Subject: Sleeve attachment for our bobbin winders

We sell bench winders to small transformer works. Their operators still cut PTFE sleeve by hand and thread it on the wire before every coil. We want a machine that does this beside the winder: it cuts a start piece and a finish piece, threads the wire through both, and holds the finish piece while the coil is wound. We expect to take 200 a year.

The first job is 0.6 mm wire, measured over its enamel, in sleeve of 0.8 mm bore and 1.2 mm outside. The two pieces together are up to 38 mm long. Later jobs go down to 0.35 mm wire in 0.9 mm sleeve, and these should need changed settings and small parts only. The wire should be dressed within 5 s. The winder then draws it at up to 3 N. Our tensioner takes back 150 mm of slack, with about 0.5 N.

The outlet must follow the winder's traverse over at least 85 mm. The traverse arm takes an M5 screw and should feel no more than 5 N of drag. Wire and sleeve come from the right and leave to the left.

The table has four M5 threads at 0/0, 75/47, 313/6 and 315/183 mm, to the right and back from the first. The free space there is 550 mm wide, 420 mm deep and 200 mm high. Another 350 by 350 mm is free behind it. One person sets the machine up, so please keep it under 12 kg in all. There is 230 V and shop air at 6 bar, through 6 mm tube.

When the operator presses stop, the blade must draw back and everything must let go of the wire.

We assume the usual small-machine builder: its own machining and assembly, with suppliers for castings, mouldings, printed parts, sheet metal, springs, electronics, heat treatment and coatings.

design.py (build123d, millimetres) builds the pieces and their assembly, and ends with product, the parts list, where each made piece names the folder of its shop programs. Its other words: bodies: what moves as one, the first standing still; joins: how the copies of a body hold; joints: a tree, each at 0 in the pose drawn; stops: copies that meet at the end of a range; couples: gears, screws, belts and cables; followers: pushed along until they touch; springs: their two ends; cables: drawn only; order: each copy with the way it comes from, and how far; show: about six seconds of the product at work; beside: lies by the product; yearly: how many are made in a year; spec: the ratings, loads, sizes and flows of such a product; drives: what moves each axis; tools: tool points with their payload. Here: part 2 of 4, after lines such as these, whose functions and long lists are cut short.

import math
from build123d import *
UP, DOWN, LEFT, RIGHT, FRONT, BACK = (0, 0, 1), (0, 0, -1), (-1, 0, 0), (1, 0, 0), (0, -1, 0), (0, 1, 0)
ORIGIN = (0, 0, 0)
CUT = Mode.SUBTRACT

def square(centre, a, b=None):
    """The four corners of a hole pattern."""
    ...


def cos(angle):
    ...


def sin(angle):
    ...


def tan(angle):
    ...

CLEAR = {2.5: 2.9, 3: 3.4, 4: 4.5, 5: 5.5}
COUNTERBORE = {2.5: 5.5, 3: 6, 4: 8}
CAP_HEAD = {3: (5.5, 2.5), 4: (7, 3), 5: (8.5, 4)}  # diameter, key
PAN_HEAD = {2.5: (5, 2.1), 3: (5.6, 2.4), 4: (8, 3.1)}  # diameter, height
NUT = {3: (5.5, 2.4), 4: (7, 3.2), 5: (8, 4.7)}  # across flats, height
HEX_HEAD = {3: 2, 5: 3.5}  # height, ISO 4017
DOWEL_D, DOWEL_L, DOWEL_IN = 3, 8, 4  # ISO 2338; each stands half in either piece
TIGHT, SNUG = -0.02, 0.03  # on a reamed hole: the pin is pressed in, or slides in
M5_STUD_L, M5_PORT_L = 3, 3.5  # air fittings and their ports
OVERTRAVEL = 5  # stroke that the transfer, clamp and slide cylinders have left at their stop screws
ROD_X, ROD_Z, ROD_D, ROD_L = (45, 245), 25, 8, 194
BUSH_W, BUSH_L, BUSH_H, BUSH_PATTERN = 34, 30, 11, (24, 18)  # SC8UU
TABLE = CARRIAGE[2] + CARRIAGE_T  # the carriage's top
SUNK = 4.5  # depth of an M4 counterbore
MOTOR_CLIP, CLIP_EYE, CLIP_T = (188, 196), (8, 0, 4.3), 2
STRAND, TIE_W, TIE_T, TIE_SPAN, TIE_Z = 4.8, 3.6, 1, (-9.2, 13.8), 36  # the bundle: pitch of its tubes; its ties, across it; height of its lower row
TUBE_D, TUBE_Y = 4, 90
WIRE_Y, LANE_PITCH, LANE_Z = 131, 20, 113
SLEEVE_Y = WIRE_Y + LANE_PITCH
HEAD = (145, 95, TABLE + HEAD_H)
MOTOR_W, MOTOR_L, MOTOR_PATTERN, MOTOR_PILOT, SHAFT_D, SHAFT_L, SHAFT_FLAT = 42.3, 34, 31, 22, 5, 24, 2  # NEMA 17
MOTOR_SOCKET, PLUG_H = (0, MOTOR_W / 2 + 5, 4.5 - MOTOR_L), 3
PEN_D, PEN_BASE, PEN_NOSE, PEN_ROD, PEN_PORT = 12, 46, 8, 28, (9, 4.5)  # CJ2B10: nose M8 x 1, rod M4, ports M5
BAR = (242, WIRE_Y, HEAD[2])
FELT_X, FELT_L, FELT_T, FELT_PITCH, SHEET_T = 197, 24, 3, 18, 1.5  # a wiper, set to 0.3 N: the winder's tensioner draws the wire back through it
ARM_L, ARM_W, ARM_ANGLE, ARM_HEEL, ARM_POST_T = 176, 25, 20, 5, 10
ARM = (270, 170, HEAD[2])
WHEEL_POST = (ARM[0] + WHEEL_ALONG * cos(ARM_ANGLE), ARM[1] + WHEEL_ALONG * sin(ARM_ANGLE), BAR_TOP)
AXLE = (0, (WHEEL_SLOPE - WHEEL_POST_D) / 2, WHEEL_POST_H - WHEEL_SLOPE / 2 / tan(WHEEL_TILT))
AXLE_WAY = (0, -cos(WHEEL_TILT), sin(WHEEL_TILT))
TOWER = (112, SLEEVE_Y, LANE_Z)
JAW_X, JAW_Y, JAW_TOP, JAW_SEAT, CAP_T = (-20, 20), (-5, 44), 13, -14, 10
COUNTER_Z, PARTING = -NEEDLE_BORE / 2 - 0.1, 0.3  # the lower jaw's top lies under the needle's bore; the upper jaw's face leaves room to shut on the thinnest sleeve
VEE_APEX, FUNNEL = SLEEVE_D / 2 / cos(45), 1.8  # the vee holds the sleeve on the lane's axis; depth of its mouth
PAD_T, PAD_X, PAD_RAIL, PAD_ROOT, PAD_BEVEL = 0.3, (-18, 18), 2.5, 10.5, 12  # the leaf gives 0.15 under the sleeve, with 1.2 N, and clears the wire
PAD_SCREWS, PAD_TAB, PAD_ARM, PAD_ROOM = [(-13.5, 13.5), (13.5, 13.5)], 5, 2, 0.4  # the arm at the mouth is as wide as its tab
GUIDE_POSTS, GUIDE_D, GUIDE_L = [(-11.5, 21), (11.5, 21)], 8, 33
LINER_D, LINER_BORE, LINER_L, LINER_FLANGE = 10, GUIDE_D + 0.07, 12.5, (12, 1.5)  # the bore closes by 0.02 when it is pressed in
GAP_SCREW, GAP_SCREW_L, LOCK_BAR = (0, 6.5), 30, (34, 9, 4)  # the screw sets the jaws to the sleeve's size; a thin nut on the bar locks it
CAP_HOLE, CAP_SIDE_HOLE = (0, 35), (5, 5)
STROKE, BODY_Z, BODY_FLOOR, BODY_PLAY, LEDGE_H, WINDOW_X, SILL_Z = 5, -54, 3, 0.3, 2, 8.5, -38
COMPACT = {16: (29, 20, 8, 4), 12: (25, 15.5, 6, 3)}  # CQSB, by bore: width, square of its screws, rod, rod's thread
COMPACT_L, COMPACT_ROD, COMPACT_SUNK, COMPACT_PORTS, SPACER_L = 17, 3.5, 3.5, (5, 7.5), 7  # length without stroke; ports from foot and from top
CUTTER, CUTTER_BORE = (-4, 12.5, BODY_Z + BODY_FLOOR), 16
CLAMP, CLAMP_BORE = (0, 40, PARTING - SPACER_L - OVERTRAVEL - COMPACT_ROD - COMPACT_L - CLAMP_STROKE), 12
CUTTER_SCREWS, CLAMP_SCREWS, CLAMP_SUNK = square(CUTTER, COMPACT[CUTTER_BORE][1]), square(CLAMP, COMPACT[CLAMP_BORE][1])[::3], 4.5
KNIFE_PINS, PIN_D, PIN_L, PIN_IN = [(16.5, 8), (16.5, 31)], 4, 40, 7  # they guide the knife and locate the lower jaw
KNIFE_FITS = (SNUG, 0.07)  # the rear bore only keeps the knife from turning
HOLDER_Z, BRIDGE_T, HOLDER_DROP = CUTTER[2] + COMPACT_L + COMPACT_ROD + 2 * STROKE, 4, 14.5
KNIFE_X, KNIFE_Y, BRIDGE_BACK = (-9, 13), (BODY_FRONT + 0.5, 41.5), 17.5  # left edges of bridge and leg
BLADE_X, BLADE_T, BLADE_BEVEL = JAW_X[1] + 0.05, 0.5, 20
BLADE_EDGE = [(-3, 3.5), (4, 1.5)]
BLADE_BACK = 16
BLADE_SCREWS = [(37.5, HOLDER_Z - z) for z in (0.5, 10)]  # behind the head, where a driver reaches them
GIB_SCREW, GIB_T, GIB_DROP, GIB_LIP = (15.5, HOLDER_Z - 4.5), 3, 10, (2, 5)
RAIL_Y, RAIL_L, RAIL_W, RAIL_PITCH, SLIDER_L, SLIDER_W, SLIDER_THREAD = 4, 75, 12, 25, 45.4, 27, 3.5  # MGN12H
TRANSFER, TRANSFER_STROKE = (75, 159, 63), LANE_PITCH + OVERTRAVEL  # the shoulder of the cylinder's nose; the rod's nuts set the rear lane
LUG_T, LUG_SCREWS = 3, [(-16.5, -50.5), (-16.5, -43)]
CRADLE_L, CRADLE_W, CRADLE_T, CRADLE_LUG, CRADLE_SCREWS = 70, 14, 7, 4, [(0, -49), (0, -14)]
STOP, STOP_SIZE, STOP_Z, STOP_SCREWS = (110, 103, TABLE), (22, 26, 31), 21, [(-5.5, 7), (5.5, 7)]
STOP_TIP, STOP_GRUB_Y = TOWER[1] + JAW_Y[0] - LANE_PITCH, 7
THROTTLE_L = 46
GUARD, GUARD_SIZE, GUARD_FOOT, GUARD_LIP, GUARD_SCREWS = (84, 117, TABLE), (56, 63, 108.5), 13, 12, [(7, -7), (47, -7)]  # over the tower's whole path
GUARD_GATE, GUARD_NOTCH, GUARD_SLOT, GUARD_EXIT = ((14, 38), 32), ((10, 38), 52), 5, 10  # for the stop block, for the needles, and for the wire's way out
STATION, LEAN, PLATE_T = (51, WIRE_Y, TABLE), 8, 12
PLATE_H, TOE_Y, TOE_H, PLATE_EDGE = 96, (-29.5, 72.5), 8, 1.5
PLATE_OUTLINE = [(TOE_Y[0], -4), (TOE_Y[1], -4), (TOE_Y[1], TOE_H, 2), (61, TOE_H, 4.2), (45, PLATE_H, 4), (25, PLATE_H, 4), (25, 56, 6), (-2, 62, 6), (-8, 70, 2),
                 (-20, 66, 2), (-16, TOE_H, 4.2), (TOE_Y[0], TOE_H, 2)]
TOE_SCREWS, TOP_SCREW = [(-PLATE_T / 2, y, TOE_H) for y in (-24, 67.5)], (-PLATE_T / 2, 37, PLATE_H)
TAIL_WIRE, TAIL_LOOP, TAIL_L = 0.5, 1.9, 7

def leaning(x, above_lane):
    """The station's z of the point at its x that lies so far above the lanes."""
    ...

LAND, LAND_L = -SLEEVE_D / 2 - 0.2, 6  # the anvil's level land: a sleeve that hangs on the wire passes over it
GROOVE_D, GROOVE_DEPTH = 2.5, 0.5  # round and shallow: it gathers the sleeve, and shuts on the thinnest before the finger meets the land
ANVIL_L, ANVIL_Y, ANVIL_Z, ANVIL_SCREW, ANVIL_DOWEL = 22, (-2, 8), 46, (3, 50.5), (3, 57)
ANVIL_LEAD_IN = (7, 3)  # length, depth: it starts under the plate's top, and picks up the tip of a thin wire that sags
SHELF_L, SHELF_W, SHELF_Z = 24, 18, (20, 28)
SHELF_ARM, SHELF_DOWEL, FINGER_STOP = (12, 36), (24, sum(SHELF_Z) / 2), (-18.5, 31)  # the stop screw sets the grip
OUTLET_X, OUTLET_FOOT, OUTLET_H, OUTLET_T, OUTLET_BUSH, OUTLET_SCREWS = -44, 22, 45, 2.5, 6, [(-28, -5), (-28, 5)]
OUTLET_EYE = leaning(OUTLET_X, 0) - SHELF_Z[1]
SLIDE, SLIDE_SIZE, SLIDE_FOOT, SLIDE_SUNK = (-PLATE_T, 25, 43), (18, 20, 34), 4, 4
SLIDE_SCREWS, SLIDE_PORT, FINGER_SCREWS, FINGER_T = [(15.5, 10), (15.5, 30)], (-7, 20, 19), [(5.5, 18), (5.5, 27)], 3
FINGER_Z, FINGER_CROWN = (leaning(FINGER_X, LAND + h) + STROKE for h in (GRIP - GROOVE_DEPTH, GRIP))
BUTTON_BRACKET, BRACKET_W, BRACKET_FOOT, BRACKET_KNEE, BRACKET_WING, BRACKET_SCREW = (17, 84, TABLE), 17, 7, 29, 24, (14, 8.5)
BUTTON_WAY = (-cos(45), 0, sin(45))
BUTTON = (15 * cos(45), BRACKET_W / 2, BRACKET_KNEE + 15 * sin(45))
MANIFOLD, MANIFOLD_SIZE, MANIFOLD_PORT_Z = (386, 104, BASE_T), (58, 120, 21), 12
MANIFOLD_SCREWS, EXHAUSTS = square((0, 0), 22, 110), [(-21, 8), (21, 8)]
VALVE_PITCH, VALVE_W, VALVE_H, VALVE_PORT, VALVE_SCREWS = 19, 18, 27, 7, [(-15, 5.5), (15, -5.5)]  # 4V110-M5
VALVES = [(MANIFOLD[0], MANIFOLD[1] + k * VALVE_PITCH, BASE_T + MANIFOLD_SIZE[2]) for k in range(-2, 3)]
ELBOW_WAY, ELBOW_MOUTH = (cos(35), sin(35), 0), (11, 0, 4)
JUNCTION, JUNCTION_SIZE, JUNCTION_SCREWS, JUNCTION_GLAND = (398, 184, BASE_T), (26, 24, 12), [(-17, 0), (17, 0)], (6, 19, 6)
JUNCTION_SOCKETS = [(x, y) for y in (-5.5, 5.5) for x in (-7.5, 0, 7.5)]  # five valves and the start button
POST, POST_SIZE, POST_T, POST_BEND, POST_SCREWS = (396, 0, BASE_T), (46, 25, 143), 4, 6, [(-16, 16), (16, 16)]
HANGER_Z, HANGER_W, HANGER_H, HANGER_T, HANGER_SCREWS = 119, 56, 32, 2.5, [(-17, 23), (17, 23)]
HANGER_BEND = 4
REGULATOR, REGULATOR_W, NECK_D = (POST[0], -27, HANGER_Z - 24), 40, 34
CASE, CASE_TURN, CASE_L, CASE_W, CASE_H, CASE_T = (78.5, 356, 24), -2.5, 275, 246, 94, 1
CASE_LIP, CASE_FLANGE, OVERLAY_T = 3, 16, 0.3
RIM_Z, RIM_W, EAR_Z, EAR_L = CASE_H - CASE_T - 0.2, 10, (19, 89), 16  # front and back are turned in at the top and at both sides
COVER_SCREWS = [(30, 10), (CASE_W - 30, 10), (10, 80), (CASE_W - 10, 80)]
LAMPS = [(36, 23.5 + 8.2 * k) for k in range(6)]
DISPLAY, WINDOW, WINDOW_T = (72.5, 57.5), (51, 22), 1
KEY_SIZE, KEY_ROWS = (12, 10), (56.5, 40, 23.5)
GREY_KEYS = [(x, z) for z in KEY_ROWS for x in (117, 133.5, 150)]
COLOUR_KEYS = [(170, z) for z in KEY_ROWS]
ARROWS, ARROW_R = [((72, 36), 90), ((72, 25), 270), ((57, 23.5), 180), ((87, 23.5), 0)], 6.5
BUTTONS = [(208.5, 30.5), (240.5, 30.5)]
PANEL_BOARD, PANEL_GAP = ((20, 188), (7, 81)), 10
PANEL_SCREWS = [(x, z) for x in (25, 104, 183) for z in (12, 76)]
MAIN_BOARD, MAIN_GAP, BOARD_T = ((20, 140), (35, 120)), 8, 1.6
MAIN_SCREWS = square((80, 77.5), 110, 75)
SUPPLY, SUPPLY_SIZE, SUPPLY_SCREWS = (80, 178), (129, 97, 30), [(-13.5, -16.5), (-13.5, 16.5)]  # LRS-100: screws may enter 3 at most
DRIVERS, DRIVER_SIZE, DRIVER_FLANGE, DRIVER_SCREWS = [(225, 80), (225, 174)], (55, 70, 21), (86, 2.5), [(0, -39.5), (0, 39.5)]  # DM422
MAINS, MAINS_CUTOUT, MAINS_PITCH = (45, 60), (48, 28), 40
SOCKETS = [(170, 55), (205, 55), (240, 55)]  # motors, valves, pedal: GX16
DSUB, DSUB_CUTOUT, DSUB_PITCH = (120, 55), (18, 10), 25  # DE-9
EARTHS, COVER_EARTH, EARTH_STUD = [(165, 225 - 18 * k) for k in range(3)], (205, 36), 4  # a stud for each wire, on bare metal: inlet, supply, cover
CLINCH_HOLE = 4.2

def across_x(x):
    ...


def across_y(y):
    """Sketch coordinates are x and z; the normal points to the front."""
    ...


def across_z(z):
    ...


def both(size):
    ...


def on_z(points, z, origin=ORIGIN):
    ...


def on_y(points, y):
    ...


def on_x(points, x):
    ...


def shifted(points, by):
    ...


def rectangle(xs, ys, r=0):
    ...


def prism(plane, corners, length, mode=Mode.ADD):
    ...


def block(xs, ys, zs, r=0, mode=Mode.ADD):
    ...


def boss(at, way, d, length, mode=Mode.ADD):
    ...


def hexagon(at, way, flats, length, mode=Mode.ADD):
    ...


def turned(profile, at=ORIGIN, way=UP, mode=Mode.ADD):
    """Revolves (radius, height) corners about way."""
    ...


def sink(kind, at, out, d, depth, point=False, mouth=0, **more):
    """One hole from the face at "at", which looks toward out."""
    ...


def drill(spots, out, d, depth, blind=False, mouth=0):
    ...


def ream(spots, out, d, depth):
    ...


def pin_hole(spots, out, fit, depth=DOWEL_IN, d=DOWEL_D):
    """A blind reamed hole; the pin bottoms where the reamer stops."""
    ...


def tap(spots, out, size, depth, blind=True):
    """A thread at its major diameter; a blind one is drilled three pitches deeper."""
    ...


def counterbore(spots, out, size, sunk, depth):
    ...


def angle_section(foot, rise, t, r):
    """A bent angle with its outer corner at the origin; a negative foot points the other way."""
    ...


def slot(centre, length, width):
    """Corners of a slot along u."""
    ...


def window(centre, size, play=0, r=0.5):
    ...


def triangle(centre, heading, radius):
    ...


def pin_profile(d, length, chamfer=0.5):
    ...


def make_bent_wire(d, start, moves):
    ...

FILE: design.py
def make_sleeve_pad():
    """A leaf that presses the sleeve into the vee; the sleeve runs up its bevel"""
    (left, right), ((far, y), (near, _)), tab, arm = PAD_X, PAD_SCREWS, PAD_TAB / 2, PAD_ARM / 2
    with BuildPart() as p:
        block(PAD_X, both(2 * PAD_RAIL), (0, PAD_T))
        block((near - tab, near + tab), (0, y + tab), (0, PAD_T), 0.5)
        block((far - arm, far + arm), (0, y), (0, PAD_T))
        block((far - tab, far + tab), (PAD_ROOT, y + tab), (0, PAD_T), 0.5)
        prism(across_y(PAD_RAIL), [(right, 0), (right, PAD_T), (right - PAD_T / tan(PAD_BEVEL), PAD_T)], 2 * PAD_RAIL, CUT)
        drill(on_z(PAD_SCREWS, PAD_T), UP, CLEAR[2.5], PAD_T)
    return p.part


LINER_PROFILE = [(0, -LINER_FLANGE[1]), (LINER_FLANGE[0] / 2, -LINER_FLANGE[1]), (LINER_FLANGE[0] / 2, 0), (LINER_D / 2 + 0.01, 0), (LINER_D / 2 + 0.01, LINER_L - 0.6),
                 (LINER_D / 2 - 0.2, LINER_L), (0, LINER_L)]


def make_jaw_bush():
    with BuildPart() as p:
        turned(LINER_PROFILE)
        ream([(0, 0, LINER_L)], UP, LINER_BORE, LINER_L + LINER_FLANGE[1])
    return p.part


def make_upper_jaw(vee=True):
    (left, right), height, depth = JAW_X, JAW_TOP - PARTING, VEE_APEX - PARTING
    with BuildPart() as p:
        block(JAW_X, JAW_Y, (PARTING, JAW_TOP), 1.5)
        if vee:
            prism(across_x(left), [(-depth, PARTING), (depth, PARTING), (0, VEE_APEX)], right - left, CUT)
            turned([(0, 0), (FUNNEL, 0), (0, FUNNEL)], (right, 0, PARTING), UP, CUT)
        ream(on_z(GUIDE_POSTS, PARTING), DOWN, GUIDE_D - 0.03, height)
        drill(on_z([GAP_SCREW], PARTING), DOWN, CLEAR[3], height)
        counterbore(on_z([CLAMP[:2]], JAW_TOP), UP, 3, CLAMP_SUNK, height)
        for at in on_z(PAD_SCREWS, PARTING):
            sink("flat", at, DOWN, COUNTERBORE[2.5], 3)  # room for the leaf's screws
    return p.part


def make_jaw_cap():
    with BuildPart() as p:
        block(JAW_X, JAW_Y, (0, CAP_T), 2.5)
        drill(on_z(GUIDE_POSTS, CAP_T), UP, CLEAR[4], CAP_T)
        tap(on_z([CAP_HOLE], CAP_T), UP, 5, CAP_T, blind=False)
        tap(on_z([GAP_SCREW], CAP_T), UP, 3, CAP_T, blind=False)
        tap(on_x([CAP_SIDE_HOLE], JAW_X[1]), RIGHT, 3, 5)
    return p.part


def make_lock_bar():
    length, width, thickness = LOCK_BAR
    with BuildPart() as p:
        block(both(length), both(width), (0, thickness), 2.5)
        drill([(0, 0, thickness)], UP, CLEAR[3], thickness)
    return p.part


def make_guide_post():
    with BuildPart() as p:
        turned(pin_profile(GUIDE_D, GUIDE_L))
        tap([(0, 0, GUIDE_L)], UP, 4, 9.5)
    return p.part


def make_blade_holder():
    """A bridge from the cutter's rod to a leg that slides on the two pins"""
    (left, leg), (front, back), top, foot = KNIFE_X, KNIFE_Y, HOLDER_Z + BRIDGE_T, HOLDER_Z - HOLDER_DROP
    with BuildPart() as p:
        block((leg, BLADE_X), KNIFE_Y, (foot, top))
        prism(across_z(HOLDER_Z), [(left, front, 4), (leg, front), (leg, BRIDGE_BACK), (left, BRIDGE_BACK, 4.5)], BRIDGE_T)
        boss((*GUIDE_POSTS[1], top), DOWN, GUIDE_D + 2, top - foot, CUT)
        drill([(*CUTTER[:2], top)], UP, CLEAR[4], BRIDGE_T)
        for at, fit in zip(on_z(KNIFE_PINS, foot), KNIFE_FITS):
            ream([at], DOWN, PIN_D + fit, top - foot)
        tap(on_x(BLADE_SCREWS, BLADE_X), RIGHT, 3, BLADE_X - leg, blind=False)
        tap(on_y([GIB_SCREW], front), FRONT, 3, 4)
    return p.part


def make_blade_gib():
    """Squares the blade by its front edge; its lip keeps the blade flat on the holder."""
    (width, length), lip, heights = GIB_LIP, BLADE_X + BLADE_T + 0.02, (HOLDER_Z - GIB_DROP, HOLDER_Z + BRIDGE_T)
    with BuildPart() as p:
        block((WINDOW_X + 0.5, lip + width), (-GIB_T, 0), heights)
        block((lip, lip + width), (0, length), heights)
        drill(on_y([GIB_SCREW], 0), BACK, CLEAR[3], GIB_T)
    return p.part


BLADE_Z = HOLDER_Z - HOLDER_DROP + 0.5, HOLDER_Z + BRIDGE_T
BLADE_OUTLINE = [(KNIFE_Y[0], BLADE_Z[0]), (KNIFE_Y[1], BLADE_Z[0], 1), (KNIFE_Y[1], BLADE_Z[1], 1), (BLADE_BACK, BLADE_Z[1], 3), (BLADE_BACK, 9, 3), (BLADE_EDGE[0][0], 9, 1),
                 *BLADE_EDGE, (BLADE_EDGE[1][0], 4, 0.6), (BLADE_EDGE[1][0] + 2, 4, 0.6), (BLADE_EDGE[1][0] + 2, -8, 1), (KNIFE_Y[0], -12, 1)]


def make_blade():
    """A hook that is open to the front; it cuts on its way down."""
    a, b = (Vector(0, *c) for c in BLADE_EDGE)
    run = (b - a).normalized()
    with BuildPart() as p:
        prism(across_x(0), BLADE_OUTLINE, BLADE_T)
        prism(Plane(a - run, x_dir=RIGHT, z_dir=run), [(0, 0), (BLADE_T, 0), (BLADE_T, -BLADE_T / tan(BLADE_BEVEL))], (b - a).length + 1.5, CUT)
        drill(on_x(BLADE_SCREWS, BLADE_T), RIGHT, CLEAR[3], BLADE_T)
    return p.part


def make_transfer_lug():
    x, z = TRANSFER[0] - TOWER[0], TRANSFER[2] - TOWER[2]
    right, top = LUG_SCREWS[1][0] + 4.5, LUG_SCREWS[1][1] + 4
    with BuildPart() as p:
        prism(across_y(LUG_T), [(x - 6, z - 6, 3), (right, z - 6, 1), (right, top, 1), (JAW_X[0] - 1, top, 2), (x - 6, z + 6, 3)], LUG_T)
        drill(on_y(LUG_SCREWS, LUG_T), BACK, CLEAR[3], LUG_T)
        drill([(x, LUG_T, z)], BACK, CLEAR[4], LUG_T)
    return p.part


def make_cradle():
    centre = TRANSFER[2] - TABLE
    with BuildPart() as p:
        block(both(CRADLE_W), (-CRADLE_L, CRADLE_LUG), (0, CRADLE_T))
        block(both(CRADLE_W), (0, CRADLE_LUG), (0, centre + 6.5))
        block(both(CRADLE_W), (-CRADLE_L, 7 - CRADLE_L), (0, centre - PEN_D / 2 - 0.1))
        drill([(0, CRADLE_LUG, centre)], BACK, PEN_NOSE + 0.1, CRADLE_LUG)
        tap(on_z(CRADLE_SCREWS, 0), DOWN, 4, CRADLE_T, blind=False)
    return p.part


def make_stop_block():
    width, depth, height = STOP_SIZE
    with BuildPart() as p:
        block(both(width), both(depth), (0, height), 0.5)
        tap(on_z(STOP_SCREWS, 0), DOWN, 4, 8)
        tap([(0, STOP_GRUB_Y, height)], UP, 4, height - STOP_Z - 1)
        tap([(0, depth / 2, STOP_Z)], BACK, 5, 13)
    return p.part


def make_blade_guard():
    """Front, roof and rear lip in one strip; its feet stand on either side of the stop block."""
    (length, width, height), t = GUARD_SIZE, SHEET_T
    with BuildPart() as p:
        prism(across_x(0), [(-GUARD_FOOT, 0), (t, 0, 2 * t), (t, height - t, t), (width - t, height - t, t), (width - t, height - GUARD_LIP), (width, height - GUARD_LIP),
                            (width, height, 2 * t), (0, height, 2 * t), (0, t, t), (-GUARD_FOOT, t)], length)
        block(GUARD_GATE[0], (-GUARD_FOOT, t), (0, GUARD_GATE[1]), mode=CUT)
        drill(on_z(GUARD_SCREWS, t), UP, CLEAR[3], t)
    return p.part


def guard_side():
    prism(across_x(0), rectangle((0, GUARD_SIZE[1]), (2 * SHEET_T, GUARD_SIZE[2]), 2 * SHEET_T), SHEET_T)


def make_guard_left_side():
    with BuildPart() as p:
        guard_side()
        drill([(0, WIRE_Y - GUARD[1], LANE_Z - GUARD[2])], LEFT, GUARD_EXIT, SHEET_T)
    return p.part


def make_guard_right_side():
    """Open below, so that it passes down over the needles."""
    (front, back), top = GUARD_NOTCH
    with BuildPart() as p:
        guard_side()
        block((0, SHEET_T), (front, back), (0, top), mode=CUT)
        for y in (WIRE_Y - GUARD[1], SLEEVE_Y - GUARD[1]):
            block((0, SHEET_T), (y - GUARD_SLOT / 2, y + GUARD_SLOT / 2), (top - 1, LANE_Z - GUARD[2] + 3), mode=CUT)
    return p.part


# ---- Made pieces: end station

UPRIGHT = Plane(ORIGIN, x_dir=(cos(LEAN), 0, sin(LEAN)), z_dir=(-sin(LEAN), 0, cos(LEAN)))  # the carriage's top, seen from the leaning plate


def make_end_plate():
    with BuildPart() as p:
        prism(across_x(-PLATE_T), PLATE_OUTLINE, PLATE_T)
        fillet([edge for face in p.faces().filter_by(Axis.X) for edge in face.edges() if edge.center().Z > PLATE_OUTLINE[0][1]], PLATE_EDGE)
        split(bisect_by=UPRIGHT)
        counterbore(on_x([ANVIL_SCREW], 0), RIGHT, 4, 3, PLATE_T)
        tap(on_x(shifted(SLIDE_SCREWS, SLIDE[1:]), 0), RIGHT, 3, PLATE_T, blind=False)
        tap([(-PLATE_T, 0, sum(SHELF_Z) / 2)], LEFT, 4, 7.5)
        pin_hole(on_x([ANVIL_DOWEL, SHELF_DOWEL], -PLATE_T), LEFT, TIGHT)
        tap([TOP_SCREW], UP, 3, 7)
        drill(TOE_SCREWS, UP, CLEAR[4], TOE_H + 2)
    return p.part


TAIL_BENDS = [("FEED", TAIL_L), ("BEND", 190, TAIL_LOOP)]
TAIL_START = (-TAIL_L, -TAIL_LOOP, TAIL_WIRE / 2), RIGHT, BACK


def make_wire_tail():
    return make_bent_wire(TAIL_WIRE, TAIL_START, TAIL_BENDS)


def make_anvil():
    """The plate's lean makes its top a ramp up to the land."""
    (front, back), (run, drop) = ANVIL_Y, ANVIL_LEAD_IN
    nose, top = (leaning(x - PLATE_T, LAND) - ANVIL_Z for x in (-ANVIL_L, LAND_L - ANVIL_L))
    with BuildPart() as p:
        prism(across_y(back), [(0, 0), (0, top - drop), (-run, top, 10), (LAND_L - ANVIL_L, top, 10), (-ANVIL_L, nose, 0.5), (-ANVIL_L, 9), (9 - ANVIL_L, 0)], back - front)
        tap([(0, ANVIL_SCREW[0], ANVIL_SCREW[1] - ANVIL_Z)], RIGHT, 4, 8.5)
        pin_hole([(0, ANVIL_DOWEL[0], ANVIL_DOWEL[1] - ANVIL_Z)], RIGHT, SNUG, DOWEL_IN + 0.5)
    return p.part


def make_outlet_shelf():
    height, (front, back), (arm, end) = SHELF_Z[1] - SHELF_Z[0], both(SHELF_W), SHELF_ARM
    with BuildPart() as p:
        prism(across_z(0), [(0, front), (0, end), (-arm, end, 2), (-arm, back, 5.2), (-SHELF_L, back), (-SHELF_L, front)], height)
        drill([(0, 0, height / 2)], RIGHT, CLEAR[4], SHELF_L)
        pin_hole([(0, SHELF_DOWEL[0], height / 2)], RIGHT, SNUG, DOWEL_IN + 0.5)
        tap(on_z([*OUTLET_SCREWS, FINGER_STOP], height, (-PLATE_T, 0)), UP, 3, height, blind=False)
    return p.part


def make_outlet_bracket():
    half = [(SHELF_W / 2, 0), (SHELF_W / 2, 10), (5.5, OUTLET_H, 3)]
    with BuildPart() as p:
        prism(across_y(SHELF_W / 2), angle_section(OUTLET_FOOT, OUTLET_H, OUTLET_T, OUTLET_T), SHELF_W)
        prism(across_x(0), half + [(-c[0], *c[1:]) for c in reversed(half)], OUTLET_FOOT, Mode.INTERSECT)
        for spot in OUTLET_SCREWS:
            prism(across_z(0), slot((spot[0] - OUTLET_X, spot[1]), 7, CLEAR[3]), OUTLET_T, CUT)
        drill([(0, 0, OUTLET_EYE)], LEFT, OUTLET_BUSH + 0.2, OUTLET_T)
    return p.part


def make_finger(groove=True):
    front, back, top = SLIDE[1] + 0.5, SLIDE[1] + 10.5, FINGER_Z + 5.5
    with BuildPart() as p:
        prism(across_x(-FINGER_T), [(back, 56, 1), (back, top, 1), (-7, top, 1), (-7, FINGER_Z - 4.5, 0.5), (-4, FINGER_Z - 4.5, 0.5), (-2.5, FINGER_Z, 0.5),
                                    (front, FINGER_Z, 2), (front, 56, 1)], FINGER_T)
        if groove:
            boss(Vector(0, 0, FINGER_CROWN) - UPRIGHT.z_dir * GROOVE_D / 2 + UPRIGHT.x_dir, -UPRIGHT.x_dir, GROOVE_D, FINGER_T + 2, CUT)
        drill(on_x(shifted(FINGER_SCREWS, SLIDE[1:]), 0), RIGHT, CLEAR[3], FINGER_T)
    return p.part


def make_button_bracket():
    wall, wing = 5, 3
    tip = (BRACKET_WING * cos(45), BRACKET_KNEE + BRACKET_WING * sin(45))
    with BuildPart() as p:
        prism(across_y(BRACKET_W), [(0, 0), (23, 0), (23, BRACKET_FOOT), (wall, BRACKET_FOOT, 3.2), (wall, BRACKET_KNEE + wall - wing / cos(45), 3.2),
                                    (tip[0] + wing * cos(45), tip[1] - wing * sin(45)), tip, (0, BRACKET_KNEE, 2)], BRACKET_W)
        drill(on_z([BRACKET_SCREW], 0), DOWN, CLEAR[4], BRACKET_FOOT)
        drill([BUTTON], BUTTON_WAY, 7.2, wing)
    return p.part


# ---- Made pieces: regulator mount

def make_regulator_post():
    width, foot, rise = POST_SIZE
    with BuildPart() as p:
        prism(across_x(-width / 2), angle_section(foot, rise, POST_T, POST_BEND), width)
        drill(on_z(POST_SCREWS, 0), DOWN, CLEAR[4], POST_T)
        tap(on_y(shifted(HANGER_SCREWS, (0, HANGER_Z - POST[2])), 0), FRONT, 4, POST_T, blind=False)
    return p.part


def make_regulator_bracket():
    side, reach = HANGER_W / 2, REGULATOR[1] - 22
    with BuildPart() as p:
        prism(across_x(-side), angle_section(reach, HANGER_H, HANGER_T, HANGER_BEND), HANGER_W)
        prism(across_z(0), [(side, 0), (-side, 0), (-side, -12), (-20, reach, 17), (20, reach, 17), (side, -12)], HANGER_H, Mode.INTERSECT)
        prism(across_y(0), [(-side, 0), (side, 0), (side, HANGER_H, 7), (-side, HANGER_H, 7)], -reach, Mode.INTERSECT)
        for spot in HANGER_SCREWS:
            prism(across_y(0), slot(spot, 12, CLEAR[4]), HANGER_T, CUT)
        boss((0, REGULATOR[1], 0), UP, NECK_D + 0.5, HANGER_T, CUT)
    return p.part


# ---- Made pieces: controller

MAINS_SCREWS = [(MAINS[0], MAINS[1] + z) for z in both(MAINS_PITCH)]
DSUB_SCREWS = [(DSUB[0] + x, DSUB[1]) for x in both(DSUB_PITCH)]
FLOOR_SCREWS = [p for centre in DRIVERS for p in shifted(DRIVER_SCREWS, centre)]


def channel_section(ends, web, rim, t):
    """A sheet bent to a U with a radius of t: the web at height web, the legs' edges at height rim."""
    (a, b), inner = ends, web + math.copysign(t, rim - web)
    return [(a, rim), (a, web, 2 * t), (b, web, 2 * t), (b, rim), (b - t, rim), (b - t, inner, t), (a + t, inner, t), (a + t, rim)]


def panel_openings(y, depth):
    shapes = [window(DISPLAY, WINDOW, 0.2), *[window(c, (5, 2), 0.3) for c in LAMPS], *[window(c, KEY_SIZE, 0.3, 1) for c in GREY_KEYS + COLOUR_KEYS],
              *[triangle(c, heading, ARROW_R + 0.6) for c, heading in ARROWS]]
    for corners in shapes:
        prism(across_y(y), corners, depth, CUT)
    drill(on_y(BUTTONS, y), BACK, 16.2, depth)


def make_case_tray():
    left, right = CASE_T, CASE_L - CASE_T
    with BuildPart() as p:
        prism(across_x(left + 0.3), channel_section((0, CASE_W), 0, EAR_Z[1], CASE_T), right - left - 0.6)
        for x in (left, right - 3):
            block((x, x + 3), (0, CASE_W), (0, 3), mode=CUT)  # corner reliefs
            block((x, x + 3), (0, CASE_W), (EAR_Z[0] - 1.5, EAR_Z[1]), mode=CUT)
        for y, inward in ((0, 1), (CASE_W, -1)):
            prism(across_z(EAR_Z[0]), channel_section((left, right), y, y + inward * EAR_L, CASE_T), EAR_Z[1] - EAR_Z[0])
            prism(across_x(left + 3), [(y + u, RIM_Z - v, *r) for u, v, *r in angle_section(inward * RIM_W, RIM_Z - EAR_Z[1], CASE_T, CASE_T)], right - left - 6)
            for x in (left, right - CASE_T):
                prism(across_x(x), [(y + inward * u, EAR_Z[0] + v) for u, v in ((EAR_L / 2, 0), (EAR_L, 0), (EAR_L, 2 * EAR_L))], CASE_T, CUT)  # clears the brake's punch
        prism(across_y(CASE_W - 3), channel_section((left, right), 0, CASE_FLANGE, CASE_T), CASE_W - 6)
        panel_openings(CASE_T, CASE_T)
        drill(on_y(PANEL_SCREWS, 0), FRONT, CLINCH_HOLE, CASE_T)
        drill(on_z(MAIN_SCREWS + FLOOR_SCREWS, 0), DOWN, CLINCH_HOLE, CASE_T)
        drill(on_z(shifted(SUPPLY_SCREWS, SUPPLY), 0), DOWN, CLEAR[3], CASE_T)
        drill(on_z(EARTHS, 0), DOWN, EARTH_STUD, CASE_T)
        drill(on_x(COVER_SCREWS, left), LEFT, CLINCH_HOLE, CASE_T)
        drill(on_x(COVER_SCREWS, right), RIGHT, CLINCH_HOLE, CASE_T)
        drill(on_y(SOCKETS, CASE_W), BACK, 16.2, CASE_T)
        drill(on_y(MAINS_SCREWS, CASE_W), BACK, CLINCH_HOLE, CASE_T)
        drill(on_y(DSUB_SCREWS, CASE_W), BACK, CLEAR[3], CASE_T)
        for centre, size in ((MAINS, MAINS_CUTOUT), (DSUB, DSUB_CUTOUT)):
            prism(across_y(CASE_W), window(centre, size), CASE_T, CUT)
    return p.part


def make_case_cover():
    with BuildPart() as p:
        prism(across_y(CASE_W + 1), channel_section((0, CASE_L), CASE_H, 0, CASE_T), CASE_W + 1 + CASE_LIP)
        drill(on_x(COVER_SCREWS, 0), LEFT, 3.8, CASE_T)
        drill(on_x(COVER_SCREWS, CASE_L), RIGHT, 3.8, CASE_T)
        drill(on_x([COVER_EARTH], CASE_L), RIGHT, EARTH_STUD, CASE_T)
    return p.part


def make_overlay():
    with BuildPart() as p:
        prism(across_y(0), rectangle((3, CASE_L - 3), (3, CASE_H - 3), 1), OVERLAY_T)
        panel_openings(0, OVERLAY_T)
    return p.part


def make_display_window():
    with BuildPart() as p:
        prism(across_z(0), window((0, 0), WINDOW), WINDOW_T)
    return p.part


def make_board(size, screws):
    with BuildPart() as p:
        block(*size, (0, BOARD_T))
        drill(on_z(screws, BOARD_T), UP, 3.2, BOARD_T)
    return p.part


def make_main_board():
    return make_board(MAIN_BOARD, MAIN_SCREWS)


def make_panel_board():
    return make_board(PANEL_BOARD, PANEL_SCREWS)


# ---- Standard parts

def shank(d, length):
    return [(0, -length), (0.38 * d, -length), (d / 2, 0.12 * d - length), (d / 2, 0)]


def make_cap_screw(d, length):
    head, key = CAP_HEAD[d]
    with BuildPart() as p:
        turned([*shank(d, length), (head / 2, 0), (head / 2, 0.9 * d), (0.45 * head, d), (0, d)])
        hexagon((0, 0, d), DOWN, key, 0.55 * d, CUT)
    return p.part


def make_button_screw(d, length):
    rim, height = 0.95 * d, 0.55 * d
    with BuildPart() as p:
        turned([*shank(d, length), (rim, 0), (rim, 0.15 * height), (0.8 * d, 2 * height / 3, d / 2), (0.42 * d, height), (0, height)])
        hexagon((0, 0, height), DOWN, d / 2 + 0.5, 2 * height / 3, CUT)
    return p.part


def make_dowel(d, length):
    with BuildPart() as p:
        turned(pin_profile(d, length, d / 10))
    return p.part


def make_pan_screw(d, length):
    head, height = PAN_HEAD[d]
    with BuildPart() as p:
        turned([*shank(d, length), (head / 2, 0), (head / 2, height, 0.55 * height), (0, height)])
        block(both(d), both(0.7), (height - 1.3, height), mode=CUT)
        block(both(0.7), both(d), (height - 1.3, height), mode=CUT)
    return p.part


def make_set_screw(d, length):
    with BuildPart() as p:
        turned([*shank(d, length), (0, 0)])
        hexagon(ORIGIN, DOWN, d / 2, d / 2, CUT)
    return p.part


def make_hex_screw(d, length):
    with BuildPart() as p:
        turned([*shank(d, length), (0, 0)])
        hexagon(ORIGIN, UP, NUT[d][0], HEX_HEAD[d])
    return p.part


def make_nut(d, flats=None, height=None):
    flats, height = (flats, height) if flats else NUT[d]
    edge = 0.05 * flats
    with BuildPart() as p:
        hexagon(ORIGIN, UP, flats, height)
        turned([(d / 2, 0), (0.49 * flats, 0), (0.59 * flats, edge), (0.59 * flats, height - edge), (0.49 * flats, height), (d / 2, height)], mode=Mode.INTERSECT)
    return p.part


def make_lock_nut():
    with BuildPart() as p:
        hexagon(ORIGIN, UP, *NUT[4])
        turned([(0, 3.2), (3.3, 3.2), (3.3, 5, 0.8), (0, 5)])
        boss(ORIGIN, UP, 4, 5, CUT)
    return p.part


def make_wing_nut():
    with BuildPart() as p:
        turned([(0, 0), (4, 0), (3.2, 5.2), (0, 5.2)])
        for side in (-1, 1):
            prism(across_y(0.8), [(side * 2.5, 1), (side * 10, 7.5, 1), (side * 9, 10.4, 1), (side * 6.5, 10.4, 1), (side * 2.5, 5)], 1.6)
        boss(ORIGIN, UP, 4, 11, CUT)
    return p.part


def make_thumb_screw():
    with BuildPart() as p:
        turned([*shank(3, 8), (3.75, 0, 1), (3.75, 5, 2), (0, 5)])
    return p.part


def make_spring_anchor():
    """An M3 stud with a flat eye at z = 2."""
    with BuildPart() as p:
        block(both(5), both(1.5), (0, 5))
        boss((0, 0, 5), UP, 3, 27)
        boss((0, -1, 2), BACK, 1.8, 2, CUT)
    return p.part


def make_clinch_nut():
    with BuildPart() as p:
        turned([(1.5, -0.9), (CLINCH_HOLE / 2, -0.9), (CLINCH_HOLE / 2, 0), (3.15, 0), (3.15, 1.5), (1.5, 1.5)])
    return p.part


def make_clinch_stud():
    with BuildPart() as p:
        turned([(0, 0), (EARTH_STUD / 2, 0), (EARTH_STUD / 2, 9.5), (1.55, 10), (0, 10)])
    return p.part


def make_outer_ring(inner, outside, width):
    """A ball bearing's outer ring with its two shields."""
    race, rim = inner / 2 + 0.05, outside * 0.43
    with BuildPart() as p:
        turned([(race, 0.3), (rim, 0.3), (rim, 0), (outside / 2, 0), (outside / 2, width), (rim, width), (rim, width - 0.3), (race, width - 0.3)])
    return p.part


def make_eyelet():
    with BuildPart() as p:
        turned([(1, -4, 0.4), (2, -4), (2, 0), (3.25, 0), (3.25, 3, 1), (1, 3, 1)])
    return p.part


def make_outlet_bush():
    """The wire pulls its flange on to the bracket; its cone gathers the wire's tip, and its exit is rounded"""
    with BuildPart() as p:
        turned([(1.1, 0, 1.2), (OUTLET_BUSH / 2, 0), (OUTLET_BUSH / 2, OUTLET_T), (4, OUTLET_T), (4, OUTLET_T + 1), (3.1, OUTLET_T + 1), (1.1, 1.6, 0.8)])
    return p.part


def make_foot():
    with BuildPart() as p:
        turned([(0, 0), (15, 0), (12.6, -CASE[2]), (0, -CASE[2])])
    return p.part


# ---- Bought units: guides and motors

def make_bush_block():
    with BuildPart() as p:
        half = [(BUSH_W / 2, BUSH_H), (BUSH_W / 2, -7), (9, -7), (7, -BUSH_H)]
        prism(across_y(BUSH_L / 2), half + [(-x, z) for x, z in reversed(half)], BUSH_L)
        boss((0, BUSH_L / 2, 0), FRONT, ROD_D + 0.04, BUSH_L, CUT)
        for y, way in zip(both(BUSH_L), (BACK, FRONT)):
            boss((0, y, 0), way, 15, 3, CUT)
        for spot in on_z(square((0, 0), *BUSH_PATTERN), BUSH_H):
            boss(spot, DOWN, 4, 8, CUT)
    return p.part


def make_rail():
    with BuildPart() as p:
        half = [(RAIL_W / 2, 0), (RAIL_W / 2, 4.5), (5, 5.5), (RAIL_W / 2, 6.5), (RAIL_W / 2, 8)]
        prism(across_y(RAIL_L / 2), half + [(-x, z) for x, z in reversed(half)], RAIL_L)
        for k in (-1, 0, 1):
            boss((0, k * RAIL_PITCH, 0), UP, 4, 8, CUT)
    return p.part


def make_slider():
    with BuildPart() as p:
        half = [(SLIDER_W / 2, 13), (SLIDER_W / 2, 3), (6.03, 3), (6.03, 4.5), (5.04, 5.5), (6.03, 6.5), (6.03, 8.05)]
        prism(across_y(SLIDER_L / 2), half + [(-x, z) for x, z in reversed(half)], SLIDER_L)
        for spot in on_z(CUTTER_SCREWS, 13, CUTTER):
            boss(spot, DOWN, 3, SLIDER_THREAD, CUT)
    return p.part


def octagon(width, corner):
    a, b = width / 2, width / 2 - corner
    return [(a, -b), (a, b), (b, a), (-b, a), (-a, b), (-a, -b), (-b, -a), (b, -a)]


def make_stepper():
    with BuildPart() as p:
        for z, height, corner in ((-8, 8, 4), (9 - MOTOR_L, MOTOR_L - 17, 6), (-MOTOR_L, 9, 4)):
            prism(across_z(z), octagon(MOTOR_W, corner), height)
        boss(ORIGIN, UP, MOTOR_PILOT, 2)
        boss((0, 0, 2), DOWN, SHAFT_D + 0.04, MOTOR_L, CUT)
        boss((0, 0, -8), DOWN, 22.4, MOTOR_L - 17, CUT)
        for spot in on_z(square((0, 0), MOTOR_PATTERN), 0):
            boss(spot, DOWN, 3, 4.5, CUT)
        _, y, z = MOTOR_SOCKET
        block(both(16), (MOTOR_W / 2, y), (z - 3.5, z + 3.5))  # JST PH socket
        block(both(13.8), (y - 4, y), (z - 2.25, z + 2.25), mode=CUT)
    return p.part

def make_lead_plug(width, thickness):
    """Stands 4 deep in its socket, where its friction lock is 0.04 tight; the lead leaves at the top."""
    with BuildPart() as p:
        block(both(width), both(thickness + 0.04), (-4, PLUG_H))
    return p.part


def make_stepper_rotor():
    with BuildPart() as p:
        boss((0, 0, 3 - MOTOR_L), UP, SHAFT_D, MOTOR_L - 3 + SHAFT_L)
        boss((0, 0, -8.05), DOWN, 22, MOTOR_L - 17.1)
        block(both(SHAFT_D), (-SHAFT_D, -SHAFT_FLAT), (6, SHAFT_L), mode=CUT)
    return p.part


# ---- Bought units: air

def pen_ports(stroke):
    return [(PEN_D / 2, 0, -PEN_PORT[0]), (PEN_D / 2, 0, PEN_PORT[1] - PEN_BASE - stroke)]


def make_pen_cylinder(stroke):
    length, r = PEN_BASE + stroke, PEN_D / 2
    with BuildPart() as p:
        turned([(2.03, 8), (PEN_NOSE / 2, 8), (PEN_NOSE / 2, 0), (r, 0), (r, -14), (5.4, -14), (5.4, 9.5 - length), (r, 9.5 - length), (r, -length, 0.5), (0, -length),
                (0, -23 - stroke), (5, -23 - stroke), (5, -15), (2.03, -15)])
        for port in pen_ports(stroke):
            boss(port, LEFT, 7.5, 2)
            boss(port, LEFT, 5, M5_PORT_L, CUT)
        boss((3.2, 0, -PEN_PORT[0]), DOWN, 1.4, length - sum(PEN_PORT), CUT)
    return p.part


def make_pen_rod(tip, piston):
    with BuildPart() as p:
        turned([(0, tip), (2, tip, 0.6), (2, piston), (4.97, piston), (4.97, piston - 8), (0, piston - 8)])
    return p.part


def compact_ports(bore, stroke):
    """The port that pulls the rod in, then the one that pushes it out."""
    return [(COMPACT[bore][0] / 2, 0, z) for z in (COMPACT_L + stroke - COMPACT_PORTS[1], COMPACT_PORTS[0])]


def make_compact_cylinder(bore, stroke, ways):
    """A single-acting one has one port, and a vent in the other's place."""
    (width, pattern, rod, _), length = COMPACT[bore], COMPACT_L + stroke
    with BuildPart() as p:
        block(both(width), both(width), (0, length), 4)
        boss((0, 0, 4), UP, bore, 5 + stroke, CUT)
        boss((0, 0, length), DOWN, rod + 0.06, 9, CUT)
        drill(on_z(square((0, 0), pattern), length), UP, 3.5, length)
        drill(on_z(square((0, 0), pattern), length), UP, 6.5, COMPACT_SUNK)
        for port in compact_ports(bore, stroke)[:ways]:
            boss(port, LEFT, 5, M5_PORT_L, CUT)
        for x, y, z in compact_ports(bore, stroke):
            boss((x, y, z - 0.5), LEFT, 1.4, x - bore / 2 + 1.5, CUT)
    return p.part


def make_compact_rod(bore, stroke, out):
    """Drawn so far out."""
    (_, _, rod, thread), piston, tip = COMPACT[bore], 4 + out, COMPACT_L + stroke + COMPACT_ROD + out
    with BuildPart() as p:
        turned([(0, piston), (bore / 2 - 0.03, piston), (bore / 2 - 0.03, piston + 5), (rod / 2, piston + 5), (rod / 2, tip), (0, tip)])
        boss((0, 0, tip), DOWN, thread, 2 * thread, CUT)
    return p.part


def make_slide_cylinder():
    width, depth, height = SLIDE_SIZE
    with BuildPart() as p:
        prism(across_z(0), [(0, 0), (0, depth), (-width, depth, 1), (-width, 11), (4 - width, 11), (4 - width, 0)], height)
        block((-width, 0), (0, 11), (height - 2.5, height))
        boss((SLIDE_PORT[0], 6, 9 - OVERTRAVEL), UP, 10, 6 + STROKE + OVERTRAVEL, CUT)
        boss((SLIDE_PORT[0], 6, 0), UP, 4.06, 9, CUT)
        boss((SLIDE_PORT[0], depth, 9.5 - OVERTRAVEL), FRONT, 1, 10, CUT)
        boss(SLIDE_PORT, FRONT, 5, M5_PORT_L, CUT)
        boss(SLIDE_PORT, FRONT, 1.4, 10, CUT)
        counterbore(on_x(SLIDE_SCREWS, -width), LEFT, 3, SLIDE_SUNK, width)
    return p.part


def make_slide_table():
    width, _, height = SLIDE_SIZE
    with BuildPart() as p:
        prism(across_y(10.95), [(-width, -SLIDE_FOOT), (-2, -SLIDE_FOOT), (-2, -0.2), (3.95 - width, -0.2), (3.95 - width, height - 3), (-width, height - 3)], 10.5)
        turned([(0, -1), (2, -1), (2, 9 + STROKE), (4.97, 9 + STROKE), (4.97, 15 + STROKE), (0, 15 + STROKE)], (SLIDE_PORT[0], 6, 0))
        for spot in on_x(FINGER_SCREWS, -width):
            boss(spot, RIGHT, 3, 4, CUT)
    return p.part


def make_elbow():
    """M5 banjo with a barb and ferrule for 4 mm tube."""
    with BuildPart() as p:
        block(both(7.5), both(7.5), (0, 7.5), 1)
        boss(ORIGIN, DOWN, 5, M5_STUD_L)
        boss((0, 0, 7.5), UP, 7, 1.2)
        boss(ELBOW_MOUTH, LEFT, 6.5, 8)
        prism(across_z(7.9), [(-3, -2.4), (-2.4, -3), (3, 2.4), (2.4, 3)], 1, CUT)
        boss(ELBOW_MOUTH, LEFT, 1.8, ELBOW_MOUTH[0], CUT)
        boss((0, 0, 5.3), DOWN, 2, 5.3 + M5_STUD_L, CUT)
    return p.part


def make_banjo_throttle():
    """The same banjo with a one-way needle valve in its bolt; the needle's slot lies sunk in the hexagon"""
    with BuildPart() as p:
        add(make_elbow())
        hexagon((0, 0, 7.5), UP, 8, 8.5)
        boss((0, 0, 16), DOWN, 5, 1.5, CUT)
        block(both(4), both(0.8), (13.3, 14.5), mode=CUT)
    return p.part


def make_port_plug():
    with BuildPart() as p:
        turned([(0, -M5_STUD_L), (2.5, -M5_STUD_L), (2.5, 0), (4.25, 0), (4.25, 2.5, 1), (0, 2.5)])
        block(both(9), both(1), (1.3, 2.5), mode=CUT)
    return p.part


def make_push_fitting(thread, flats, length, tube):
    with BuildPart() as p:
        boss(ORIGIN, DOWN, thread, 6)
        hexagon(ORIGIN, UP, flats, length - 3)
        boss(ORIGIN, UP, flats - 1, length)
        boss((0, 0, length), DOWN, tube + 2, 3, CUT)
        boss((0, 0, -6), UP, tube - 2, length + 6, CUT)
    return p.part


def make_push_elbow():
    with BuildPart() as p:
        boss(ORIGIN, DOWN, 5, M5_STUD_L)
        hexagon(ORIGIN, UP, 8, 6)
        turned([(0, 6), (4.5, 6), (4.5, 18, 2), (0, 18)])
        boss((0, 0, 12), RIGHT, 8.5, 12)
        boss((12, 0, 12), LEFT, 6, 3, CUT)
        boss((0, 0, 12), RIGHT, 1.8, 12, CUT)
        boss((0, 0, 13.3), DOWN, 2, 13.3 + M5_STUD_L, CUT)
    return p.part


def make_collet(tube):
    """The release ring of a push-in fitting."""
    r = tube / 2
    with BuildPart() as p:
        turned([(r + 0.05, -3), (r + 1, -3), (r + 1, 0), (r + 2, 0), (r + 2, 1.5), (1.25 * tube + 0.5, 1.5), (1.25 * tube + 0.5, 4, 1), (r + 0.05, 4)])
    return p.part


def make_throttle():
    half = THROTTLE_L / 2 - 4
    with BuildPart() as p:
        boss((-half, 0, 0), RIGHT, 10, 2 * half)
        prism(across_y(5.5), rectangle(both(20), (-6.5, 8), 2.5), 11)
        for x, way in ((-half, RIGHT), (half, LEFT)):
            boss((x, 0, 0), way, 6, 3, CUT)
        for x in both(14):
            boss((x, 5.5, 5), FRONT, 3.2, 11, CUT)
        for y in (-5.5, 4.9):
            block(both(14), (y, y + 0.6), (-4.5, 2), mode=CUT)
        boss((-half, 0, 0), RIGHT, 4.1, 2 * half, CUT)
        boss((0, 0, 8), DOWN, 4, 6, CUT)
    return p.part


def make_throttle_knob():
    with BuildPart() as p:
        turned([(0, 2.1), (2, 2.1), (2, 8), (4.5, 8), (4.5, 10.5, 0.5), (2, 10.5), (2, 13), (3.5, 13), (3.5, 18, 0.7), (0, 18)])
    return p.part


def make_manifold():
    width, length, height = MANIFOLD_SIZE
    with BuildPart() as p:
        half = [(width / 2, 0), (width / 2, 15, 1), (22, 17), (22, height)]
        prism(across_y(length / 2), half + [(-c[0], *c[1:]) for c in reversed(half)], length)
        boss((0, -length / 2, MANIFOLD_PORT_Z), BACK, 9.7, length - 8, CUT)
        for spot in on_y(EXHAUSTS, -length / 2):
            boss(spot, BACK, 9.7, length, CUT)
        counterbore(on_z(MANIFOLD_SCREWS, height), UP, 4, SUNK, height)
        for _, y, _ in VALVES:
            boss((0, y - MANIFOLD[1], height), DOWN, 3, 6, CUT)
            for x in both(35):
                boss((x, y - MANIFOLD[1], height), DOWN, 2, 12, CUT)
            for spot in on_z(shifted(VALVE_SCREWS, (0, y - MANIFOLD[1])), height):
                boss(spot, DOWN, 2.5, 6.5, CUT)
    return p.part


def screw_head(at, d, height):
    """A pan head that is part of a bought unit."""
    x, y, z = at
    turned([(0, 0), (d / 2, 0), (d / 2, height, 0.6 * height), (0, height)], at)
    for length, width in ((0.3 * d, 0.06 * d), (0.06 * d, 0.3 * d)):
        block((x - length, x + length), (y - width, y + width), (z + height / 2, z + height), mode=CUT)


def make_silencer():
    """A flat head round a sintered disc."""
    with BuildPart() as p:
        boss(ORIGIN, DOWN, 9.7, 6)
        hexagon(ORIGIN, UP, 12, 3)
        boss((0, 0, 3), DOWN, 9, 0.5, CUT)
        boss((0, 0, -6), UP, 6, 7, CUT)
    return p.part


def make_valve():
    with BuildPart() as p:
        block((-19, 19), both(VALVE_W), (0, VALVE_H), 1)
        prism(across_x(-29), rectangle(both(VALVE_W - 1), (2, VALVE_H - 1), 2), 10)  # end cap
        prism(across_x(19), rectangle(both(VALVE_W - 1), (1, VALVE_H - 0.5), 1.5), 11)  # pilot
        prism(across_x(30), rectangle(both(VALVE_W - 2), (3, 25), 2), 26)  # coil
        boss((56, 0, 14), RIGHT, 12, 5)
        block((36, 53), both(15.5), (25, 27), 1.5)  # lead cap
        for y, z in ((5, 22), (-5, 6)):
            boss((-29, y, z), LEFT, 4, 1.2)
        counterbore(on_z(VALVE_SCREWS, VALVE_H), UP, 2.5, 2, VALVE_H)
        for x in both(2 * VALVE_PORT):
            boss((x, 0, VALVE_H), DOWN, 5, 4, CUT)
        boss((25, 0, VALVE_H - 0.5), UP, 4, 0.8)  # hand override
        screw_head((-25.5, 4, VALVE_H - 1), 3, 1)
    return p.part


def make_regulator_body():
    side = REGULATOR_W / 2
    with BuildPart() as p:
        block(both(REGULATOR_W), both(REGULATOR_W), (-13, 11), 4)
        boss((0, 0, -13), DOWN, 37, 14)
        for at, way, d in (((-side, 0, 0), RIGHT, 13.2), ((side, 0, 0), LEFT, 13.2), ((0, -side, 0), BACK, 9.7)):
            boss(at, way, d, 8, CUT)
            boss(at, way, d / 3, side, CUT)
    return p.part


def make_regulator_bonnet():
    with BuildPart() as p:
        block(both(REGULATOR_W), both(REGULATOR_W), (11, 17), 4)
        turned([(0, 17), (19.5, 17), (19.5, 24), (NECK_D / 2, 24), (NECK_D / 2, 36), (0, 36)])
        for spot in on_z(square((0, 0), 32), 17):
            boss(spot, DOWN, 6.5, 0.5, CUT)
            screw_head(Vector(spot) - (0, 0, 0.5), 5.6, 2.4)
    return p.part


def make_regulator_knob():
    with BuildPart() as p:
        turned([(0, 36), (16.5, 36), (16.5, 42), (15.2, 73), (14.7, 73), (14.7, 74), (15.2, 74), (15, 78, 1), (10.5, 78), (10.5, 77.4), (9.5, 77.4), (9.5, 78), (0, 78)])
        for k in range(8):
            out = Vector(cos(45 * k + 20), sin(45 * k + 20), 0)
            boss(out * 16.9 + (0, 0, 44), Vector(UP) - out * 0.04, 2.6, 26, CUT)
        block(both(11), both(5), (77.5, 78), mode=CUT)
    return p.part


def make_regulator_nut():
    with BuildPart() as p:
        turned([(NECK_D / 2, 0), (20, 0), (23.5, 2.5), (23.5, 4.5, 1), (20, 4.5), (20, 8, 1), (NECK_D / 2, 8)])
    return p.part


def make_filter_bowl():
    with BuildPart() as p:
        turned([(17, -27), (17, -80, 9), (4, -80), (4, -89), (0, -89), (0, -78), (15, -78, 7), (15, -27)])
    return p.part


def make_filter_element():
    with BuildPart() as p:
        turned([(0, -27), (9, -27), (9, -62), (12, -66), (12, -70), (0, -70)])
    return p.part


def make_gauge():
    with BuildPart() as p:
        turned([(0, -6), (4.85, -6), (4.85, 0), (6, 0), (6, 4), (20.5, 4, 2), (20.5, 25), (0, 25)])
        with BuildSketch(across_z(25)) as ticks:
            with PolarLocations(16, 21, start_angle=-45, angular_range=270, endpoint=True):
                Rectangle(3, 0.5)
        extrude(ticks.sketch, -0.3, mode=CUT)
    return p.part


def make_gauge_bezel():
    with BuildPart() as p:
        turned([(20.5, 19), (21.5, 19), (21.5, 29.5, 1.2), (18.5, 29.5), (18.5, 28.5), (20.5, 28.5)])
    return p.part


def make_gauge_glass():
    with BuildPart() as p:
        boss((0, 0, 27.5), UP, 41, 1)
    return p.part


def make_gauge_hand():
    with BuildPart() as p:
        prism(across_z(25.8), [(-9, -1), (15, -0.3), (15, 0.3), (-9, 1)], 0.5)
        boss((0, 0, 25), UP, 4.5, 1.6)
    return p.part


# ---- Bought units: electrics

def make_start_button():
    with BuildPart() as p:
        turned([(0, -15), (4.75, -15), (4.75, -3), (3.5, -3), (3.5, 3), (0, 3)])
    return p.part


def make_button_cap(d, z, height):
    with BuildPart() as p:
        turned([(0, z), (d / 2, z), (d / 2, z + height, 1), (0, z + height)])
    return p.part


def make_panel_button():
    with BuildPart() as p:
        turned([(0, -26), (7, -26), (7, -12), (8, -12), (8, 0), (9.5, 0), (9.5, 4, 1), (7, 4), (7, 2), (0, 2)])
    return p.part


def make_key(cap):
    with BuildPart() as p:
        block(both(6), both(6), (0, 3.6))
        boss(ORIGIN, UP, 3.5, 7)
        prism(across_z(7), cap, PANEL_GAP - 6)
    return p.part


def make_lamp():
    with BuildPart() as p:
        block(both(5), both(2), (0, PANEL_GAP + 0.5))
    return p.part


def make_display():
    with BuildPart() as p:
        block(both(50.3), both(19), (0, PANEL_GAP - 0.8))
    return p.part


def module(size, terminals):
    """A vented case with a terminal strip at its +x end."""
    length, width, height = size
    block(both(length), both(width), (0, height), 1)
    block((length / 2 - 12, length / 2), both(width), (height / 2, height), mode=CUT)
    for k in range(terminals):
        boss((length / 2 - 6, (k - (terminals - 1) / 2) * (width - 8) / terminals, height / 2), DOWN, 3.5, 2, CUT)
    for x in range(8, length - 20, 8):
        block((x - length / 2, x + 3 - length / 2), both(width - 16), (height - 1, height), mode=CUT)


def make_power_supply():
    with BuildPart() as p:
        module(SUPPLY_SIZE, 7)
        for spot in on_z(SUPPLY_SCREWS, 0):
            boss(spot, UP, 3, 4, CUT)
    return p.part


def make_stepper_driver():
    length, thickness = DRIVER_FLANGE
    with BuildPart() as p:
        module(DRIVER_SIZE, 10)
        block(both(DRIVER_SIZE[0]), both(length), (0, thickness))
        drill(on_z(DRIVER_SCREWS, thickness), UP, 3.6, thickness)
    return p.part


def make_cable_clip():
    """A P-clip for a cable of 6 along y; its screw is at the origin."""
    x, _, z = CLIP_EYE
    with BuildPart() as p:
        block((-4, x), both(8), (0, CLIP_T))
        boss((x, -4, z), BACK, 2 * z - 0.2, 8)
        boss((x, -4, z), BACK, 6, 8, CUT)
        drill([(0, 0, CLIP_T)], UP, CLEAR[3], CLIP_T)
    return p.part


def make_cable_tie(top):
    """Round the bundle, which runs along x; top is its inside, over the lower row."""
    (front, back), low = TIE_SPAN, -TUBE_D / 2
    with BuildPart() as p:
        prism(across_x(-TIE_W / 2), rectangle((front - TIE_T, back + TIE_T), (low - TIE_T, top + TIE_T), TIE_T + 0.3), TIE_W)
        prism(across_x(-TIE_W / 2), rectangle(TIE_SPAN, (low, top), 0.3), TIE_W, CUT)
        block(both(TIE_W + 2), (front - 4, front), (low, low + 5), 0.5)
    return p.part


def make_junction_block():
    """Six keyed sockets on top; its cable is moulded in at the back."""
    length, width, height = JUNCTION_SIZE
    with BuildPart() as p:
        block(both(length), both(width), (0, height), 1)
        block(both(length + 16), both(10), (0, CLIP_T), 2)
        boss(JUNCTION_GLAND, FRONT, 9, 8)
        drill(on_z(JUNCTION_SCREWS, CLIP_T), UP, CLEAR[3], CLIP_T)
        for centre in JUNCTION_SOCKETS:
            prism(across_z(height), window(centre, (5.8, 7.4), r=0), -4, CUT)
    return p.part


def make_mains_inlet():
    with BuildPart() as p:
        block(both(58), both(48), (0, 3), 5)
        block(both(MAINS_CUTOUT[0] - 0.6), both(MAINS_CUTOUT[1] - 0.6), (-22, 0), 1)
        prism(across_z(-13), [(-21, -8), (-17, -12), (-5, -12), (-5, 12), (-17, 12), (-21, 8)], 16, CUT)  # IEC 60320 C14
        for x, y in ((-11, -7), (-11, 7), (-15, 0)):
            block((x - 2, x + 2), (y - 1, y + 1), (-13, -1))
        block((-2, 5), both(24), (3, 4))  # fuse drawer
        block((9, 21), both(19), (3, 6), 1)  # rocker
        drill([(0, y, 3) for y in both(MAINS_PITCH)], UP, CLEAR[3], 3)
    return p.part


def make_round_socket():
    with BuildPart() as p:
        turned([(0, -10), (8, -10), (8, 0), (9.5, 0), (9.5, 1.5), (8, 1.5), (8, 7), (6.3, 7), (6.3, 0), (0, 0)])
    return p.part


def make_round_plug():
    with BuildPart() as p:
        turned([(0, 0.5), (6.2, 0.5), (6.2, 7), (8, 7), (8, 2), (9.2, 2), (9.2, 11, 0.6), (7.5, 11), (7.5, 24), (5.5, 28), (5.5, 30), (7, 30), (7, 35), (0, 35)])
    return p.part


def make_dsub_socket():
    with BuildPart() as p:
        block(both(31), both(12.5), (-7, -CASE_T), 1)
        prism(across_z(-CASE_T), [(-7, -4, 2), (7, -4, 2), (8.4, 4, 2), (-8.4, 4, 2)], 6)
        for x in both(DSUB_PITCH):
            boss((x, 0, -7), UP, 3, 7, CUT)
    return p.part


def make_dsub_plug():
    """Lies flat, its lead toward -y."""
    with BuildPart() as p:
        prism(across_z(0), [(-6, 0, 1), (6, 0, 1), (10, 10, 3), (10, 35, 1), (-10, 35, 1), (-10, 10, 3)], 16)
        prism(across_y(41), [(-7, 4, 2), (7, 4, 2), (8.4, 12, 2), (-8.4, 12, 2)], 6)
    return p.part


# ---- Places

def seat(at, way=UP, side=None):
    """A place with its z along way and its x along side."""
    return Location(Plane(at, x_dir=side, z_dir=way))


def seats(spots, way=UP, frame=Location()):
    return [frame * seat(at, way) for at in spots]


def point(place, at=ORIGIN):
    return (place * Pos(at)).position


def pointing(place, way=UP):
    return point(place, way) - point(place)


on_head, on_bar, on_tower, on_regulator = Pos(HEAD), Pos(BAR), Pos(TOWER), Pos(REGULATOR)
on_arm = Pos(ARM) * Rot(0, 0, ARM_ANGLE)
on_axle = Pos(WHEEL_POST) * seat(AXLE, AXLE_WAY)
on_station = Pos(STATION) * Rot(0, LEAN, 0)
on_slide = on_station * Pos(SLIDE)
on_button = Pos(BUTTON_BRACKET) * seat(BUTTON, BUTTON_WAY)
